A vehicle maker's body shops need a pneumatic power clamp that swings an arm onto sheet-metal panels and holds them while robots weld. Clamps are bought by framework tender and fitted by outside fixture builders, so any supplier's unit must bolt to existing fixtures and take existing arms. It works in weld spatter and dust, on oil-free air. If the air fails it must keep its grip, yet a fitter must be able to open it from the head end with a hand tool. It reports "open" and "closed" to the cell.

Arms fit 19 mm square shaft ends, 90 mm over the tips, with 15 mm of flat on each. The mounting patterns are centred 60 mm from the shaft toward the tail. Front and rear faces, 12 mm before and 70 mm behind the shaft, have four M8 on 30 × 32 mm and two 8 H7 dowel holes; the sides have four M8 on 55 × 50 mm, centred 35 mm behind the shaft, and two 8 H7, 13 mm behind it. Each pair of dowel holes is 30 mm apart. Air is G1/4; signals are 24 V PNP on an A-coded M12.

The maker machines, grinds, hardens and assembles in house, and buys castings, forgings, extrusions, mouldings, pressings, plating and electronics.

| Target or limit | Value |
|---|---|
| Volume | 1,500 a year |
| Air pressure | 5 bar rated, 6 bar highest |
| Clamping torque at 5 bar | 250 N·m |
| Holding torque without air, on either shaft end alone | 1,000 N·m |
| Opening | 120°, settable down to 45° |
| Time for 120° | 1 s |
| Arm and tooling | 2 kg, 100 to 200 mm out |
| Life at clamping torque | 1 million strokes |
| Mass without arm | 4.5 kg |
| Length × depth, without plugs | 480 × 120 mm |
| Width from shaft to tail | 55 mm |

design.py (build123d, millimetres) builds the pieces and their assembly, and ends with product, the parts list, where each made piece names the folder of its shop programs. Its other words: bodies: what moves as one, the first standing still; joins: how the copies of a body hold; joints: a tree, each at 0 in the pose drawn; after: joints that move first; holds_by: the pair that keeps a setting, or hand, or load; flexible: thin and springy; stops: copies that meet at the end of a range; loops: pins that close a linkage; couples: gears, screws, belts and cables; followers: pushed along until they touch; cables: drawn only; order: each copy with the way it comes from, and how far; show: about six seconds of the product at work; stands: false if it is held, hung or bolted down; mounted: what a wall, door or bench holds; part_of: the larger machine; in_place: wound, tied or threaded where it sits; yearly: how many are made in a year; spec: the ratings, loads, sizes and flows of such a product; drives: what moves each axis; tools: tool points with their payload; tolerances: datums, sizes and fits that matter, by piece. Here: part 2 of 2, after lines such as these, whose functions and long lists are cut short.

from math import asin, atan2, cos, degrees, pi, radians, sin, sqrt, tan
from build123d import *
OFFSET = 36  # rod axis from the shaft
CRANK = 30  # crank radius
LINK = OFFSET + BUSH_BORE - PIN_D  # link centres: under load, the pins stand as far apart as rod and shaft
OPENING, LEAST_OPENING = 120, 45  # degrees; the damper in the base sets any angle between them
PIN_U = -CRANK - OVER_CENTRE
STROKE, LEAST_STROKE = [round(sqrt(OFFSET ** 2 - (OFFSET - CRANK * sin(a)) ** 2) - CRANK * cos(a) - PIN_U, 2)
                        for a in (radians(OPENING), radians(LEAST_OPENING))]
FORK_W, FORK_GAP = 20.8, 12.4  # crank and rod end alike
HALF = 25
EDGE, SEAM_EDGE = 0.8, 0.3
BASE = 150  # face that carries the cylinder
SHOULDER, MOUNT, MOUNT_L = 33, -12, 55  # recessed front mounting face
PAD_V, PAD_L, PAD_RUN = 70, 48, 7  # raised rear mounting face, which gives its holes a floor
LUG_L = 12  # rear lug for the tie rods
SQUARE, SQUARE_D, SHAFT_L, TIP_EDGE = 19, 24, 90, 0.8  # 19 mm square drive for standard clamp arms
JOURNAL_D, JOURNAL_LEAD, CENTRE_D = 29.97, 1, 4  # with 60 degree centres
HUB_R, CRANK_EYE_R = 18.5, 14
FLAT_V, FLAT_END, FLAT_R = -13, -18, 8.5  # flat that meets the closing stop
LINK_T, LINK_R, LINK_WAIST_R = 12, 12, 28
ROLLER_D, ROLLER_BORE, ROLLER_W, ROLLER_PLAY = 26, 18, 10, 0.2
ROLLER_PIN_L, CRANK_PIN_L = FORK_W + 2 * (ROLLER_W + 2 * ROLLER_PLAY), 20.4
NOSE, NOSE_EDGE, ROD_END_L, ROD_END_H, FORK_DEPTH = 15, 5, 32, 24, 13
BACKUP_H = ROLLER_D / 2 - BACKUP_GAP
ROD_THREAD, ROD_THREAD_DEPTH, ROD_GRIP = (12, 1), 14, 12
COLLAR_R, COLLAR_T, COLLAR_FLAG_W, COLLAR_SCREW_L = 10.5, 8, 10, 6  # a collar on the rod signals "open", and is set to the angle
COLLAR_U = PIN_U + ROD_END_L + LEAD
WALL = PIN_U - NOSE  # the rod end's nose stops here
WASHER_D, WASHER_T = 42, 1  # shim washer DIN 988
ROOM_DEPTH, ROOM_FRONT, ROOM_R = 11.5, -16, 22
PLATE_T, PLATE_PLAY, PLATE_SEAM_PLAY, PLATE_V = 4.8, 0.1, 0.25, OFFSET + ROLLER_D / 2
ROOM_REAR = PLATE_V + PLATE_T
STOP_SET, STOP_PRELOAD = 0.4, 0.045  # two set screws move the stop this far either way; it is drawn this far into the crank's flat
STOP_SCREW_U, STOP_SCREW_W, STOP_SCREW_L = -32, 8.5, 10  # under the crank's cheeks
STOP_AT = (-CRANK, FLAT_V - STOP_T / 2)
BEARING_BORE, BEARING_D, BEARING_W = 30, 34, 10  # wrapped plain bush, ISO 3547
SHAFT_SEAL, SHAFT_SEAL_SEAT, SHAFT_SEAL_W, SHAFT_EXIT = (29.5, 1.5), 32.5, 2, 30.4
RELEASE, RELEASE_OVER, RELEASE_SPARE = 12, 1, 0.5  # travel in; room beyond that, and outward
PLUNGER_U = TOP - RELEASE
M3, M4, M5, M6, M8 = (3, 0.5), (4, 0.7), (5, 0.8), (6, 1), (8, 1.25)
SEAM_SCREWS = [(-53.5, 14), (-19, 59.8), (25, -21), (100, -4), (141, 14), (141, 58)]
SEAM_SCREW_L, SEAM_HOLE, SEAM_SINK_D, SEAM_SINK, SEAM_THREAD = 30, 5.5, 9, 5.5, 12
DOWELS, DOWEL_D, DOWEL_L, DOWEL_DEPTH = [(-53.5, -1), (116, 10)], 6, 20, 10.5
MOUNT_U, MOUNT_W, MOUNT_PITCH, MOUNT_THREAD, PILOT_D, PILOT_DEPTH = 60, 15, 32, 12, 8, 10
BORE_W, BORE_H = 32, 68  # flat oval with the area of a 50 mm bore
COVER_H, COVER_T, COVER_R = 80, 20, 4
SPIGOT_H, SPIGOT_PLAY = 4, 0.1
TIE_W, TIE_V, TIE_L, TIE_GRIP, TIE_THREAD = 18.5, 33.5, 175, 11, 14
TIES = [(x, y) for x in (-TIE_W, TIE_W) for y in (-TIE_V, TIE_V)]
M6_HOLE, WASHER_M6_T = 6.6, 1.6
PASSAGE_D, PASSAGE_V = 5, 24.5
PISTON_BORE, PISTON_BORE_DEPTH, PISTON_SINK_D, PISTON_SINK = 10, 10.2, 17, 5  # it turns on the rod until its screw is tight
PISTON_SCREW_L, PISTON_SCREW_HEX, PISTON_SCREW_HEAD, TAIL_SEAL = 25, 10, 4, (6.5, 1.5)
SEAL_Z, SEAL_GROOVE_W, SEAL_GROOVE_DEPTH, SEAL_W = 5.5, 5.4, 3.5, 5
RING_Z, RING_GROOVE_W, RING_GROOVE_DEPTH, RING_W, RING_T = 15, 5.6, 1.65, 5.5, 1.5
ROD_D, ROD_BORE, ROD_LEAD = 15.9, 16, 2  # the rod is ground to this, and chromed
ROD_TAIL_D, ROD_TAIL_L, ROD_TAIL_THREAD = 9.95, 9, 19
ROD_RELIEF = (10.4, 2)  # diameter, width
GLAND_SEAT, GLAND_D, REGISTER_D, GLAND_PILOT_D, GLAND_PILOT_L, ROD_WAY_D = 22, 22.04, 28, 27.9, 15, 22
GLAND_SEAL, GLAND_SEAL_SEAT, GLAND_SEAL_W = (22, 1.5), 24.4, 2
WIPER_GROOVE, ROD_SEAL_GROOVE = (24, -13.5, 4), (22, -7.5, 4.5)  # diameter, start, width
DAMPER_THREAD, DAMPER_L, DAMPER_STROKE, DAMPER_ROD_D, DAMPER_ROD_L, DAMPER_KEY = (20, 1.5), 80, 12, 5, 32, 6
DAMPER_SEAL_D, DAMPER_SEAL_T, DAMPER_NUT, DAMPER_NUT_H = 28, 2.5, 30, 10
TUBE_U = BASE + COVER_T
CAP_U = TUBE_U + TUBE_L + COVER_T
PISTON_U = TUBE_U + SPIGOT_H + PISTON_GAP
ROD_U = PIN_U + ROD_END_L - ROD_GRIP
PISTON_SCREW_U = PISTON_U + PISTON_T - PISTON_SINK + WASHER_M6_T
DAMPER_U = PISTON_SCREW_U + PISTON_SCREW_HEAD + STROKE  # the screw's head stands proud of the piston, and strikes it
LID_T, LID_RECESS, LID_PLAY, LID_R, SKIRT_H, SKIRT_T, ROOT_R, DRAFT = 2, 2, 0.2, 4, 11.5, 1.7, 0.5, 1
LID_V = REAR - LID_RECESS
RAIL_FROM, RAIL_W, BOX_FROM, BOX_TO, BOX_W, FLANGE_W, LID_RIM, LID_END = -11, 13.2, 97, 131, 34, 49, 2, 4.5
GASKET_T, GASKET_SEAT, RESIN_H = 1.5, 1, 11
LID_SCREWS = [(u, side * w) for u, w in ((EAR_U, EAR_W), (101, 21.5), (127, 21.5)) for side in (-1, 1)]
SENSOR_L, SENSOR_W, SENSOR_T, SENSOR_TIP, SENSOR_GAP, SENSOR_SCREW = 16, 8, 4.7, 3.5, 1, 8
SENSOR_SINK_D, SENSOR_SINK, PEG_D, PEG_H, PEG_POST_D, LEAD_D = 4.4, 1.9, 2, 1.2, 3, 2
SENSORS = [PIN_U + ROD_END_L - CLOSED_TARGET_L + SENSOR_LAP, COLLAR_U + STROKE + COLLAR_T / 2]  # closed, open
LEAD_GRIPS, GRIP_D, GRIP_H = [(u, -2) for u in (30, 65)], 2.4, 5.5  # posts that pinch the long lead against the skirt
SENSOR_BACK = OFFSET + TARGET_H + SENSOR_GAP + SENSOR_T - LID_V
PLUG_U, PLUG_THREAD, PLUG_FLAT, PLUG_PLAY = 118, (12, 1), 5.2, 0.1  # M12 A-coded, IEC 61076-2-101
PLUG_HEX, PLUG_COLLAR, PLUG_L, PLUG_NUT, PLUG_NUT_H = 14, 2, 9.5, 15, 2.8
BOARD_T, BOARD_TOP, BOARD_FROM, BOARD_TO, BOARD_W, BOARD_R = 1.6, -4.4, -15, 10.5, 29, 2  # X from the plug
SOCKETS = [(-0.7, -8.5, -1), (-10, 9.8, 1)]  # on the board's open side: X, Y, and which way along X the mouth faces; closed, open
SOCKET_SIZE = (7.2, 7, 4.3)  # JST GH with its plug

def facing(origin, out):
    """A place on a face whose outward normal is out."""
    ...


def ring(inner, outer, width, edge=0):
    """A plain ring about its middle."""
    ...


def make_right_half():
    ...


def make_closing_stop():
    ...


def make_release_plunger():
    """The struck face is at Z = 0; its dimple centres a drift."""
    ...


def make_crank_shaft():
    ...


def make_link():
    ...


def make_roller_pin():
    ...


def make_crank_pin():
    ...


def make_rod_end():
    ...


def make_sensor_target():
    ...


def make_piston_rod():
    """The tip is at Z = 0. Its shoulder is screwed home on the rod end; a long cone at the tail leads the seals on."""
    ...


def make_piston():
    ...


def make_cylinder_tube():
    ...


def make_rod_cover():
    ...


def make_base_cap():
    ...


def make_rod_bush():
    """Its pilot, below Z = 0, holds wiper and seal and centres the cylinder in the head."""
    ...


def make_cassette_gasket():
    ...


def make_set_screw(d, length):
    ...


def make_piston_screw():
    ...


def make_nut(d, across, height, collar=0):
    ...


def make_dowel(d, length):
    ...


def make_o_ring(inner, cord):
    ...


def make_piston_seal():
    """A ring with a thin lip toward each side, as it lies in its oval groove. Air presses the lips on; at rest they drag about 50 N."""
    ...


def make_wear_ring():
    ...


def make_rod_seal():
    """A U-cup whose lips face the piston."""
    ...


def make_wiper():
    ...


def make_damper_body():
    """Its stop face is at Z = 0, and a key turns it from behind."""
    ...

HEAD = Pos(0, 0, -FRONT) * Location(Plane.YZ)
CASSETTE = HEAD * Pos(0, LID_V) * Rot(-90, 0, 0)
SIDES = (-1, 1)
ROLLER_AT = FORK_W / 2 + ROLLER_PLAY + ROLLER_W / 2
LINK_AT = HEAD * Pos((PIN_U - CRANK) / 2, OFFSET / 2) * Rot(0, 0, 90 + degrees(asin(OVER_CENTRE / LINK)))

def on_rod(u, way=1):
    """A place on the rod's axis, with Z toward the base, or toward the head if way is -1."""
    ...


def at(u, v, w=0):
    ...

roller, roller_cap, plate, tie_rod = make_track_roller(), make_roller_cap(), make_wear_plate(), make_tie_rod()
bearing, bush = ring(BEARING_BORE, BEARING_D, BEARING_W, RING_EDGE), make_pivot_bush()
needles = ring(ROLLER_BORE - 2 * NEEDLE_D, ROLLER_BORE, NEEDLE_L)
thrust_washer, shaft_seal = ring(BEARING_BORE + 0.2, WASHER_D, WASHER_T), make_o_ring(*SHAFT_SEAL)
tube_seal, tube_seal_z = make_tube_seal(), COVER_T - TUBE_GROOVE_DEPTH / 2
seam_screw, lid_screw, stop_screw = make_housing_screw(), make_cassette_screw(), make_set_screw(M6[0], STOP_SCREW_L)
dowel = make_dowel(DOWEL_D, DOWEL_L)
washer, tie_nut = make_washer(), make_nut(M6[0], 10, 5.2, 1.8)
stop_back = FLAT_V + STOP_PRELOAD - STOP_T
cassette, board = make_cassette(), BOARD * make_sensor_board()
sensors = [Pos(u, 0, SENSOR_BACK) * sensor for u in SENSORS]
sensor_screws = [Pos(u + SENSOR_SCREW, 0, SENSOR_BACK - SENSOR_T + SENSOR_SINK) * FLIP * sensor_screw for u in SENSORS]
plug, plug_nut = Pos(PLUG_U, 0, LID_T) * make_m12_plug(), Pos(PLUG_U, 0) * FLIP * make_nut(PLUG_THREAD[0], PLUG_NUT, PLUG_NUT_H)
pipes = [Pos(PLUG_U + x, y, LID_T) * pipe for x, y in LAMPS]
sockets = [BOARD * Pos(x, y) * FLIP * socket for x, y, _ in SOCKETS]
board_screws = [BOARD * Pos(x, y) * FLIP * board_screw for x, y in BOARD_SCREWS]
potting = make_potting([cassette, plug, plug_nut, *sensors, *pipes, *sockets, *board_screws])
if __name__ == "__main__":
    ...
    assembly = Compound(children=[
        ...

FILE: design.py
        HEAD * make_right_half(),  # Right half-1
        *[HEAD * Pos(u, v, -DOWEL_DEPTH) * dowel for u, v in DOWELS],  # Housing dowel
        *[HEAD * Pos(u, v, HALF - SEAM_SINK) * seam_screw for u, v in SEAM_SCREWS],  # Housing screw
        *[HEAD * Pos(0, PLATE_V + PLATE_T / 2) * Rot(90 * side, 0, 0) * plate for side in SIDES],  # Wear plate
        HEAD * Pos(STOP_AT) * Pos(0, STOP_PRELOAD) * make_closing_stop(),  # Closing stop-1
        *[HEAD * facing((STOP_SCREW_U, stop_back - STOP_SCREW_L, side * STOP_SCREW_W), (0, -1, 0)) * stop_screw for side in SIDES],  # Stop screw
        *[HEAD * Pos(0, 0, side * (ROOM_DEPTH + BEARING_W / 2)) * bearing for side in SIDES],  # Shaft bearing
        *[HEAD * Pos(0, 0, side * (ROOM_DEPTH - WASHER_T / 2)) * thrust_washer for side in SIDES],  # Thrust washer
        *[HEAD * Pos(0, 0, side * (ROOM_DEPTH + BEARING_W + SHAFT_SEAL_W / 2)) * shaft_seal for side in SIDES],  # Shaft seal
        on_rod(PLUNGER_U, -1) * make_release_plunger(),  # Release plunger-1
        HEAD * make_crank_shaft(),  # Crank shaft-1
        HEAD * Pos(-CRANK, 0) * make_crank_pin(),  # Crank pin-1
        LINK_AT * make_link(),  # Link-1
        *[LINK_AT * Pos(side * LINK / 2, 0) * bush for side in SIDES],  # Pivot bush
        HEAD * Pos(PIN_U, OFFSET) * make_rod_end(),  # Rod end-1
        HEAD * Pos(PIN_U, OFFSET) * make_roller_pin(),  # Roller pin-1
        *[HEAD * Pos(PIN_U, OFFSET, side * ROLLER_AT) * needles for side in SIDES],  # Needle rollers
        *[HEAD * Pos(PIN_U, OFFSET, side * ROLLER_AT) * roller for side in SIDES],  # Track roller
        *[HEAD * facing((PIN_U, OFFSET, side * ROLLER_PIN_L / 2), (0, 0, side)) * roller_cap for side in SIDES],  # Roller cap
        on_rod(COLLAR_U) * make_sensor_target(),  # Sensor target-1
        on_rod(COLLAR_U + COLLAR_T / 2) * facing((0, ROD_D / 2 + COLLAR_SCREW_L, 0), (0, 1, 0)) * make_set_screw(M4[0], COLLAR_SCREW_L),  # Target screw-1
        on_rod(ROD_U) * make_piston_rod(),  # Piston rod-1
        on_rod(PISTON_U) * make_piston(),  # Piston-1
        on_rod(PISTON_U + (ROD_TAIL_L + PISTON_BORE_DEPTH) / 2) * make_o_ring(*TAIL_SEAL),  # Rod tail seal-1
        on_rod(PISTON_SCREW_U - WASHER_M6_T) * washer,  # Piston washer-1
        on_rod(PISTON_SCREW_U) * make_piston_screw(),  # Piston screw-1
        on_rod(PISTON_U + SEAL_Z) * make_piston_seal(),  # Piston seal-1
        on_rod(PISTON_U + RING_Z) * make_wear_ring(),  # Wear ring-1
        on_rod(BASE) * make_rod_cover(),  # Rod cover-1
        on_rod(BASE) * make_rod_bush(),  # Rod bush-1
        on_rod(BASE + GLAND_SEAL_W / 2) * make_o_ring(*GLAND_SEAL),  # Rod bush seal-1
        on_rod(BASE + WIPER_GROOVE[1]) * make_wiper(),  # Wiper-1
        on_rod(BASE + ROD_SEAL_GROOVE[1]) * make_rod_seal(),  # Rod seal-1
        on_rod(BASE + tube_seal_z) * tube_seal,  # Tube seal-1
        on_rod(TUBE_U) * make_cylinder_tube(),  # Cylinder tube-1
        on_rod(CAP_U - tube_seal_z) * tube_seal,  # Tube seal-2
        on_rod(CAP_U, -1) * make_base_cap(),  # Base cap-1
        on_rod(DAMPER_U) * make_damper_body(),  # Damper body-1
        on_rod(DAMPER_U - DAMPER_STROKE) * make_dowel(DAMPER_ROD_D, DAMPER_ROD_L),  # Damper rod-1
        on_rod(CAP_U + DAMPER_SEAL_T / 2) * ring(DAMPER_THREAD[0], DAMPER_SEAL_D, DAMPER_SEAL_T),  # Damper seal-1
        on_rod(CAP_U + DAMPER_SEAL_T) * make_nut(DAMPER_THREAD[0], DAMPER_NUT, DAMPER_NUT_H),  # Damper nut-1
        *[on_rod(BASE - TIE_GRIP) * Pos(x, y) * tie_rod for x, y in TIES],  # Tie rod
        *[on_rod(CAP_U) * Pos(x, y) * washer for x, y in TIES],  # Tie rod washer
        *[on_rod(CAP_U + WASHER_M6_T) * Pos(x, y) * tie_nut for x, y in TIES],  # Tie rod nut
        CASSETTE * cassette,  # Cassette-1
        CASSETTE * Pos(0, 0, -(GASKET_SEAT + GASKET_T) / 2) * make_cassette_gasket(),  # Cassette gasket-1
        *[CASSETTE * Pos(u, w, LID_T) * lid_screw for u, w in LID_SCREWS],  # Cassette screw
        *[CASSETTE * part for part in sensors],  # Position sensor
        *[CASSETTE * part for part in sensor_screws],  # Sensor screw
        CASSETTE * plug,  # M12 connector-1
        CASSETTE * plug_nut,  # Connector nut-1
        *[CASSETTE * part for part in pipes],  # Light pipe
        CASSETTE * board,  # Sensor board-1
        *[CASSETTE * part for part in sockets],  # Sensor socket
        *[CASSETTE * part for part in board_screws],  # Board screw
        CASSETTE * potting,  # Potting-1
    ])


# ---------------------------------------------------------------- product
def copies(name, count):
    return [f"{name}-{n + 1}" for n in range(count)]


def thread(size, male, start, end):
    return {"male": male, "d": size[0], "pitch": size[1], "from": list(start), "to": list(end)}


def made(folder, material, finish, *threads):
    return {"folder": folder, "material": material, "finish": finish, **({"threads": list(threads)} if threads else {})}


def bought(name, material, finish, grams, *threads):
    return {"bought": name, "material": material, "finish": finish, "grams": grams, **({"threads": list(threads)} if threads else {})}


def tie_threads(side):
    return [thread(M6, False, (BASE, OFFSET + v, side * TIE_W), (BASE - LUG_L, OFFSET + v, side * TIE_W)) for v in (-TIE_V, TIE_V)]


def tolerances(datums, holes=(), faces=()):
    """holes: (point on the axis or skin, fit, position); faces: (point, plus or minus)."""
    return {"general": "ISO 2768-mK", "datums": datums,
            "features": [{"at": place, "size": fit, "position": zone} for place, fit, zone in holes] + [{"at": place, "place": band} for place, band in faces]}


def half_tolerances(side):
    """Seam, bearing seat and dowel are the datums. What sets the lock, and what spans the seam, follows them closely."""
    w = side * MOUNT_W
    pilots = [([MOUNT_U, v, w], "H7", 0.04) for v in (MOUNT + PILOT_DEPTH / 2, PAD_V - PILOT_DEPTH / 2)]
    register = ([BASE - GLAND_PILOT_L / 2, OFFSET, side * REGISTER_D / 2], "H8", 0.06)
    lock = [[WALL, OFFSET, side * CHEEK], [PIN_U, ROOM_REAR, w]]
    across = [[BASE, OFFSET, side * (HALF - EDGE - 1)], [MOUNT_U + PILOT_D, MOUNT, w], [MOUNT_U + PILOT_D, PAD_V, w]]
    return tolerances([[MOUNT_U, 0, 0], [0, 0, side * (ROOM_DEPTH + BEARING_W / 2)], [*DOWELS[0], side * DOWEL_DEPTH / 2]],
                      [*pilots, register], [(place, 0.03) for place in lock + across])


def sensor_lead(sensor_u, socket, *via):
    """From a sensor's end into its socket. via: (u, y, z) in the cassette, and the lead's heading there."""
    x, y, mouth = socket
    start = ((sensor_u - SENSOR_TIP + SENSOR_L, 0, SENSOR_BACK - SENSOR_T / 3), (1, 0, 0))
    end = ((PLUG_U + x + mouth * SOCKET_SIZE[0] / 2, y, BOARD_TOP - BOARD_T - SOCKET_SIZE[2] / 2), (-mouth, 0, 0))
    return {"d": LEAD_D, "finish": "black rubber",
            "through": [["housing", at(u, LID_V + z, -y), [-dy, du, dz]] for (u, y, z), (du, dy, dz) in (start, *via, end)]}


def put(names, way, travel, **more):
    return {"put": [names] if isinstance(names, str) else names, "from": way, "travel": travel, **more}


def first(name):
    return {"put": [name]}


def stretched_on(name):
    return {"put": [name], "in_place": "opened"}


RIGHT, LEFT, ALONG, AHEAD, ABOVE, BELOW = [1, 0, 0], [-1, 0, 0], [0, 1, 0], [0, -1, 0], [0, 0, 1], [0, 0, -1]
PISTON_AREA = pi * BORE_W ** 2 / 4 + BORE_W * (BORE_H - BORE_W)
RATED_BAR, MOST_BAR, HOLDING_NM = 5, 6, 1000
LEAD_WAY = (SKIRT_T + LEAD_D / 2 - RAIL_W / 2, -4.4)  # along the skirt, behind the posts
LOOP_U, LOOP_Z, LOOP_R = PLUG_U + SOCKETS[1][0] + SOCKET_SIZE[0] / 2, -8.8, 6.5  # the open sensor's lead has a loop of slack under the board
CHEEK = (FORK_W + FORK_GAP) / 4  # middle of a fork's ear
DAMPER = "hydraulic shock absorber M20x1.5, 12 mm stroke, 40 J, with return spring and positive stop, for air chambers to 7 bar"
FRONT_PORT, BASE_PORT = [at(u, OFFSET + COVER_H / 2 - 2) for u in (BASE + COVER_T / 2, CAP_U - COVER_T / 2)]

product = {
    "name": "Enclosed pneumatic toggle clamp, size 50",
    "yearly": 1500,
    "pieces": {
        "Left half": made("left_half", "aluminium 7075-T6", "aluminium", *tie_threads(-1)),
        "Right half": made("right_half", "aluminium 7075-T6", "aluminium", *tie_threads(1)),
        "Wear plate": made("wear_plate", "tool steel O1", "steel"),
        "Closing stop": made("closing_stop", "case-hardening steel 16MnCr5", "steel"),
        "Release plunger": made("release_plunger", "steel C45", "blackened steel"),
        "Crank shaft": made("crank_shaft", "alloy steel 42CrMo4", "steel"),
        "Crank pin": made("crank_pin", "bearing steel 100Cr6", "steel"),
        "Link": made("link", "steel C45", "steel"),
        "Pivot bush": made("pivot_bush", "bearing steel 100Cr6", "blackened steel"),
        # Cut from bar that is sold quenched and tempered
        "Rod end": made("rod_end", "alloy steel 42CrMo4", "blackened steel",
                        thread(ROD_THREAD, False, (ROD_END_L, 0, 0), (ROD_END_L - ROD_THREAD_DEPTH, 0, 0))),
        "Roller pin": made("roller_pin", "bearing steel 100Cr6", "steel"),
        "Track roller": made("track_roller", "bearing steel 100Cr6", "steel"),
        "Roller cap": made("roller_cap", "brass C360", "brass"),
        "Sensor target": made("sensor_target", "mild steel S235", "zinc steel"),
        "Piston rod": made("piston_rod", "steel C45", "chrome", thread(ROD_THREAD, True, (0, 0, 0), (0, 0, ROD_GRIP - ROD_RELIEF[1]))),
        "Piston": made("piston", "aluminium 6061-T6", "aluminium"),
        "Rod cover": made("rod_cover", "aluminium 6061-T6", "aluminium"),
        "Rod bush": made("rod_bush", "phosphor bronze", "bronze"),
        "Cylinder tube": made("cylinder_tube", "aluminium 6063-T6", "aluminium"),
        "Base cap": made("base_cap", "aluminium 6061-T6", "aluminium", thread(DAMPER_THREAD, False, (0, 0, 0), (0, 0, COVER_T + SPIGOT_H))),
        "Tie rod": made("tie_rod", "steel C45", "zinc steel", thread(M6, True, (0, 0, 0), (0, 0, TIE_THREAD)),
                        thread(M6, True, (0, 0, TIE_L), (0, 0, TIE_L - TIE_THREAD))),
        "Cassette": made("cassette", "PBT-GF30 V0", "black plastic"),
        "Cassette gasket": made("cassette_gasket", "foam", "black rubber"),  # closed-cell neoprene
        "Sensor board": {"folder": "sensor_board", "material": "FR4"},
        "Shaft bearing": bought("steel-backed PTFE plain bush ISO 3547 30x34x10, 75 kN static", "steel DC01", "steel", 15),
        "Thrust washer": bought("shim washer DIN 988, 30x42x1", "steel DC01", "steel", 5),
        "Needle rollers": bought("set of 25 needle rollers DIN 5402 2x9.8, grade G2, sort 0/-2", "bearing steel 100Cr6", "steel", 6),
        "Damper body": bought(DAMPER, "steel C45", "blackened steel", 145, thread(DAMPER_THREAD, True, (0, 0, 0), (0, 0, DAMPER_L))),
        "Damper rod": bought(DAMPER, "stainless steel 420", "steel", 5),
        "Damper seal": bought("thread seal washer M20, steel with bonded NBR", "steel DC01", "zinc steel", 5),
        "Damper nut": {"bought": "ISO4035 M20x1.5"},
        "Housing dowel": {"bought": "ISO2338 6x20"},
        "Housing screw": {"bought": "ISO4762 M5x30", "finish": "blackened steel"},
        "Stop screw": {"bought": "ISO4026 M6x10"},
        "Target screw": {"bought": "ISO4026 M4x6"},
        "Piston screw": {"bought": "ISO4017 M6x25"},
        "Piston washer": {"bought": "ISO7089 M6"},
        "Tie rod washer": {"bought": "ISO7089 M6"},
        "Tie rod nut": {"bought": "ISO7040 M6"},
        "Cassette screw": {"bought": "ISO7380 M3x8"},
        "Sensor screw": {"bought": "TAPPING 2.2x8"},
        "Board screw": {"bought": "TAPPING 2.2x6"},
        "Shaft seal": {"bought": "ORING 29.5x1.5", "material": "rubber NBR"},
        "Rod tail seal": {"bought": "ORING 6.5x1.5", "material": "rubber NBR"},
        "Rod bush seal": {"bought": "ORING 22x1.5", "material": "rubber NBR"},
        "Tube seal": bought("O-ring 55x2 NBR", "rubber NBR", "black rubber", 0.7),
        "Piston seal": bought("double-acting pneumatic piston lip seal 55x48x5 NBR", "rubber NBR", "black rubber", 2.5),
        "Wear ring": {**bought("piston guide strip 5.5x1.5 acetal", "acetal (POM)", "white plastic", 2), "flexible": True},
        "Rod seal": bought("U-cup rod seal 16x22x4 polyurethane", "TPU", "#1f6fb5 plastic", 0.7),
        "Wiper": bought("rod wiper seal 16x24x4 polyurethane", "TPU", "#1f6fb5 plastic", 1),
        "Position sensor": bought("flat inductive proximity switch 8x16x4.7, 10-30 V, PNP, 2 mm range", "zinc", "#d9a521 plastic", 3),
        "M12 connector": bought("M12 A-coded panel plug, 4 solder pins, 4 A", "brass C360", "nickel", 9,
                                thread(PLUG_THREAD, True, (0, 0, BOARD_TOP - LID_T), (0, 0, 0))),
        "Connector nut": bought("panel nut M12x1", "brass C360", "nickel", 2, thread(PLUG_THREAD, False, (0, 0, 0), (0, 0, PLUG_NUT_H))),
        "Light pipe": bought("headed light pipe 3x5", "PC", "clear", 0.05),
        "Sensor socket": bought("JST GH 3-way socket with keyed plug, 1 A", "PA6", "white plastic", 0.2),
        "Potting": bought("clear polyurethane potting resin", "resin", "clear", 18),
    },
    "bodies": {
        "housing": ["Left half-1", "Right half-1"],
        "piston": ["Piston-1", "Piston seal-1", "Wear ring-1", "Rod tail seal-1", "Piston washer-1", "Piston screw-1", "Piston rod-1",
                   "Sensor target-1", "Target screw-1", "Rod end-1", "Roller pin-1", *copies("Roller cap", 2)],
        "link": ["Link-1", *copies("Pivot bush", 2)],
        "shaft": ["Crank shaft-1", "Crank pin-1"],
        "left roller": ["Track roller-1", "Needle rollers-1"],  # the needles circle at about half the roller's speed
        "right roller": ["Track roller-2", "Needle rollers-2"],
        "plunger": ["Release plunger-1"],
        "damper rod": ["Damper rod-1"],
    },
    "joins": [
        *[[f"{name}-{n}", half, kind] for n, half in ((1, "Left half-1"), (2, "Right half-1"))
          for name, kind in (("Shaft bearing", "press"), ("Wear plate", "glue"))],
        *[[name, "Left half-1", "press"] for name in copies("Housing dowel", 2)],
        ["Crank pin-1", "Crank shaft-1", "press"], ["Roller pin-1", "Rod end-1", "press"],
        *[[name, "Link-1", "press"] for name in copies("Pivot bush", 2)],
        *[[name, "Roller pin-1", "press"] for name in copies("Roller cap", 2)],
        ["Rod bush-1", "Rod cover-1", "press"],
        *[[name, "Cassette-1", "glue"] for name in ("Potting-1", *copies("Light pipe", 3))],
        *[[name, "Sensor board-1", "solder"] for name in ("M12 connector-1", *copies("Sensor socket", 2))],
    ],
    "joints": [
        {"name": "stroke", "type": "slide", "on": "housing", "moves": "piston", "at": at(PIN_U, OFFSET), "axis": ALONG, "range": [0, STROKE]},
        {"name": "toggle", "type": "hinge", "on": "piston", "moves": "link", "at": at(PIN_U, OFFSET), "axis": RIGHT},
        {"name": "drive shaft", "type": "hinge", "on": "housing", "moves": "shaft", "at": at(0, 0), "axis": LEFT, "range": [0, OPENING]},
        {"name": "left roller", "type": "hinge", "on": "piston", "moves": "left roller", "at": at(PIN_U, OFFSET, -ROLLER_AT), "axis": RIGHT},
        {"name": "right roller", "type": "hinge", "on": "piston", "moves": "right roller", "at": at(PIN_U, OFFSET, ROLLER_AT), "axis": RIGHT},
        # The plunger lies loose: struck, it drives the toggle back over centre, and the closing link drives it out again.
        {"name": "release", "type": "slide", "on": "housing", "moves": "plunger", "at": at(PLUNGER_U, OFFSET), "axis": ALONG,
         "range": [-RELEASE_SPARE, RELEASE + RELEASE_OVER], "after": {"stroke": RELEASE + RELEASE_OVER}, "holds_by": "hand"},
        {"name": "cushion", "type": "slide", "on": "housing", "moves": "damper rod", "at": at(DAMPER_U, OFFSET), "axis": ALONG, "range": [0, DAMPER_STROKE]},
    ],
    "followers": [{"joint": "cushion", "between": ["Damper rod-1", "Piston screw-1"], "toward": -1}],
    "loops": [{"between": ["link", "shaft"], "at": at(-CRANK, 0), "axis": RIGHT}],
    # The rollers run on the wear plates while the link pushes, and on the tracks' other side while it pulls
    "couples": [{"follows": f"{side} roller", "drive": "stroke", "friction": True, "between": [f"Track roller-{n}", f"Wear plate-{n}"]}
                for n, side in ((1, "left"), (2, "right"))],
    "stops": [
        {"joint": "stroke", "at": 0, "between": ["Rod end-1", "Left half-1"]},  # on both halves alike
        {"joint": "stroke", "at": STROKE, "between": ["Piston screw-1", "Damper body-1"]},
        {"joint": "drive shaft", "at": 0, "between": ["Crank shaft-1", "Closing stop-1"]},
        # On both halves alike
        *[{"joint": "release", "at": end, "between": ["Release plunger-1", "Left half-1"]} for end in (-RELEASE_SPARE, RELEASE + RELEASE_OVER)],
    ],
    # With a friction of 0.12 in the pivots and 80 N at the seals, 5 bar gives 250 N m in the last 0.1 degree, and 590 N unlocks it again.
    # The forces are those of closing; opening has a tenth less, for the rod's area
    "drives": [{"joint": "stroke", "by": ["Cylinder tube-1", "Piston-1"], "rated": round(PISTON_AREA * RATED_BAR / 10),
                "peak": round(PISTON_AREA * MOST_BAR / 10), "speed": round(STROKE)}],
    "tools": [{"on": "Crank shaft-1", "at": at(0, 0, (HALF + SHAFT_L / 2) / 2), "payload_kg": 2}],

    # Air: 5 bar, 6 at most, from the cell's 5/2 valve to two G1/4 ports; the cell's stop button vents it, and the toggle stays locked.
    # Supply: 24 V DC, 0.25 A, from the cell's controller on M12 pins 1 (+) and 3 (0 V), through the board's fuse and diode.
    # Closed sensor: three-wire lead to socket J2, PNP output on M12 pin 4, 100 mA.
    # Open sensor: three-wire lead to socket J3, PNP output on M12 pin 2, 100 mA.
    "cables": [
        sensor_lead(SENSORS[0], SOCKETS[0], *[((u, *LEAD_WAY), (1, 0, 0)) for u in (LEAD_GRIPS[0][0] - GRIP_D, LEAD_GRIPS[1][0], BOX_FROM - 3)],
                    ((PLUG_U + BOARD_FROM + 3, -5.5, -8), (1, -0.5, -0.15))),
        sensor_lead(SENSORS[1], SOCKETS[1], ((LOOP_U, SOCKETS[1][1] - 2 * LOOP_R, LOOP_Z), (1, 0, 0)),
                    ((LOOP_U + LOOP_R, SOCKETS[1][1] - LOOP_R, LOOP_Z), (0, 1, 0))),
    ],
    # Medium thread lock goes on the housing, stop, target and piston screws, the rod's thread and the tie rods' inner ends.
    # Retaining compound holds the wear plates. Rollers, tracks, stop and cylinder are greased for life, the pivots with MoS2 grease.
    "order": [
        {"group": "link", "steps": [first("Link-1"), put(copies("Pivot bush", 2), RIGHT, 15)]},
        # Each set of needles comes in grease on a mounting sleeve, which the pin pushes out
        *[{"group": f"roller {n}", "steps": [first(f"Track roller-{n}"), put(f"Needle rollers-{n}", RIGHT, 15)]} for n in (1, 2)],
        {"group": "rod", "steps": [first("Piston rod-1"), put("Sensor target-1", AHEAD, 30), put("Target screw-1", ABOVE, 10)]},
        {"group": "mechanism", "steps": [
            first("Crank shaft-1"), put("@link", ABOVE, 40), put("Crank pin-1", RIGHT, 30),
            put("Rod end-1", ABOVE, 40), put("Roller pin-1", RIGHT, 45),
            put("@roller 1", LEFT, 15), put("Roller cap-1", LEFT, 10), put("@roller 2", RIGHT, 15), put("Roller cap-2", RIGHT, 10),
            put("@rod", ALONG, 20), put("Release plunger-1", AHEAD, 10)]},  # its foot lies between the rod end's ears, and goes in with them
        {"group": "rod cover", "steps": [
            first("Rod cover-1"), put("Rod bush seal-1", AHEAD, 10), put("Rod bush-1", AHEAD, 30), put("Tube seal-1", ALONG, 10),
            stretched_on("Rod seal-1"), stretched_on("Wiper-1")]},  # these two are folded into their grooves
        {"group": "piston", "steps": [first("Piston-1"), stretched_on("Piston seal-1"), stretched_on("Wear ring-1"), put("Rod tail seal-1", AHEAD, 15)]},
        {"group": "right half", "steps": [
            first("Right half-1"), put("Shaft seal-2", LEFT, 30), put("Shaft bearing-2", LEFT, 30),
            put("Wear plate-2", LEFT, 30)]},
        {"group": "base cap", "steps": [first("Base cap-1"), put("Tube seal-2", AHEAD, 10)]},
        {"group": "board", "steps": [first("Sensor board-1"), put(copies("Sensor socket", 2), BELOW, 10)]},
        # The sensors are plugged in from the open side and tested, then the cassette is potted. It is changed as a whole.
        {"group": "cassette", "steps": [
            first("Cassette-1"), put(copies("Light pipe", 3), ABOVE, 10), put("M12 connector-1", ABOVE, 20), put("Connector nut-1", BELOW, 15),
            put("@board", BELOW, 15), put(copies("Board screw", 2), BELOW, 15),
            put(copies("Position sensor", 2), BELOW, 15), put(copies("Sensor screw", 2), BELOW, 15),
            {"put": ["Potting-1"], "in_place": "poured"}, put("Cassette gasket-1", BELOW, 15)]},
        first("Left half-1"), put("Shaft seal-1", RIGHT, 30), put("Shaft bearing-1", RIGHT, 30),
        put([*copies("Housing dowel", 2), "Wear plate-1", "Closing stop-1", "Thrust washer-1"], RIGHT, 30),
        put("@mechanism", RIGHT, 70), put("Thrust washer-2", RIGHT, 40), put("@right half", RIGHT, 50), put(copies("Housing screw", 6), RIGHT, 40),
        put("@rod cover", ALONG, 55), put(copies("Tie rod", 4), ALONG, 40), put("Cylinder tube-1", ALONG, TIE_L),
        # The tube holds the oval upright while the piston's screw is tightened
        put("@piston", ALONG, TIE_L), put("Piston washer-1", ALONG, TIE_L), put("Piston screw-1", ALONG, TIE_L),
        put("@base cap", ALONG, 40), put(copies("Tie rod washer", 4), ALONG, 15), put(copies("Tie rod nut", 4), ALONG, 15),
        # With the toggle locked, both stop screws are tightened to 1.5 N m: this takes up all play and preloads the link with 3 kN
        put(copies("Stop screw", 2), BELOW, 15),
        # The damper is screwed in to the opening that is wanted, and locked. With the clamp open, the target is then set through the
        # cassette's slot, its middle 98 mm behind the slot's front end.
        put(["Damper body-1", "Damper rod-1"], ALONG, 50), put("Damper seal-1", ALONG, 60), put("Damper nut-1", ALONG, 60),
        # With the rod held 0.3 mm from home, the cassette is slid until the red lamp just lights, and screwed down
        put("@cassette", ABOVE, 30), put(copies("Cassette screw", 6), ABOVE, 20),
    ],
    "show": [
        {"move": {"stroke": STROKE}, "seconds": 1.3}, {"move": {"stroke": 0}, "seconds": 1.3}, {"light": True, "seconds": 0.5},
        {"move": {"release": RELEASE, "stroke": RELEASE}, "seconds": 0.4}, {"move": {"stroke": STROKE}, "seconds": 1.1},
        {"move": {"stroke": RELEASE}, "seconds": 1.1}, {"move": {"release": 0, "stroke": 0}, "seconds": 0.3},
    ],
    "tolerances": {
        "Left half": half_tolerances(-1), "Right half": half_tolerances(1),
        "Rod end": tolerances([[FORK_DEPTH, 0, FORK_W / 2], [0, 0, CHEEK], [0, -ROD_END_H / 2, CHEEK]],
                              faces=[([-NOSE, 0, CHEEK], 0.03), ([0, BACKUP_H, CHEEK], 0.01), ([0, BACKUP_H, -CHEEK], 0.01)]),
        "Track roller": tolerances([[(ROLLER_BORE + ROLLER_D) / 4, 0, ROLLER_W / 2], [ROLLER_BORE / 2, 0, 0]], [([ROLLER_D / 2, 0, 0], "h6", 0.006)]),
        "Link": tolerances([[0, 0, LINK_T / 2], [-LINK / 2, 0, 0]], [([LINK / 2, 0, 0], "H7", 0.04)]),
        "Crank shaft": tolerances([[0, JOURNAL_D / 2, ROOM_DEPTH + BEARING_W / 2], [-HUB_R, 0, FORK_W / 2], [0, SQUARE / 2, SHAFT_L / 2 - SQUARE / 2]],
                                  [([-CRANK, 0, CHEEK], "H6", 0.04)], [([-CRANK, FLAT_V, CHEEK], 0.05)]),
    },
    "stands": False,
    "mounted": ["Left half-1", "Right half-1"],
    "part_of": "welding fixture",
    "spec": {
        "grams": 3900,
        "volts": 24,
        "mates": [["Rod cover-1", "G1/4"], ["Base cap-1", "G1/4"], ["Left half-1", "M8"], ["Right half-1", "M8"]],
        "work": [{"drive": "stroke", "by": "fluid", "out": "drive shaft", "travel": OPENING, "rated": round(PISTON_AREA * RATED_BAR / 10)}],
        # Either square bears the whole holding torque, as under a side arm; a fork arm shares it between both
        "loads": [{"joint": "drive shaft", "newton_metres": HOLDING_NM}, {"in": "Cylinder tube-1", "bar": MOST_BAR}],
        "flows": [
            {"of": "air", "bar": MOST_BAR, "in": FRONT_PORT, "out": at(PISTON_U + STROKE / 2, OFFSET + PASSAGE_V), "open": {"stroke": STROKE}, "bore": 4},
            {"of": "air", "bar": MOST_BAR, "in": BASE_PORT, "out": at(PISTON_U + STROKE / 2, OFFSET + PASSAGE_V), "open": {"stroke": 0}, "bore": 4},
        ],
    },
}
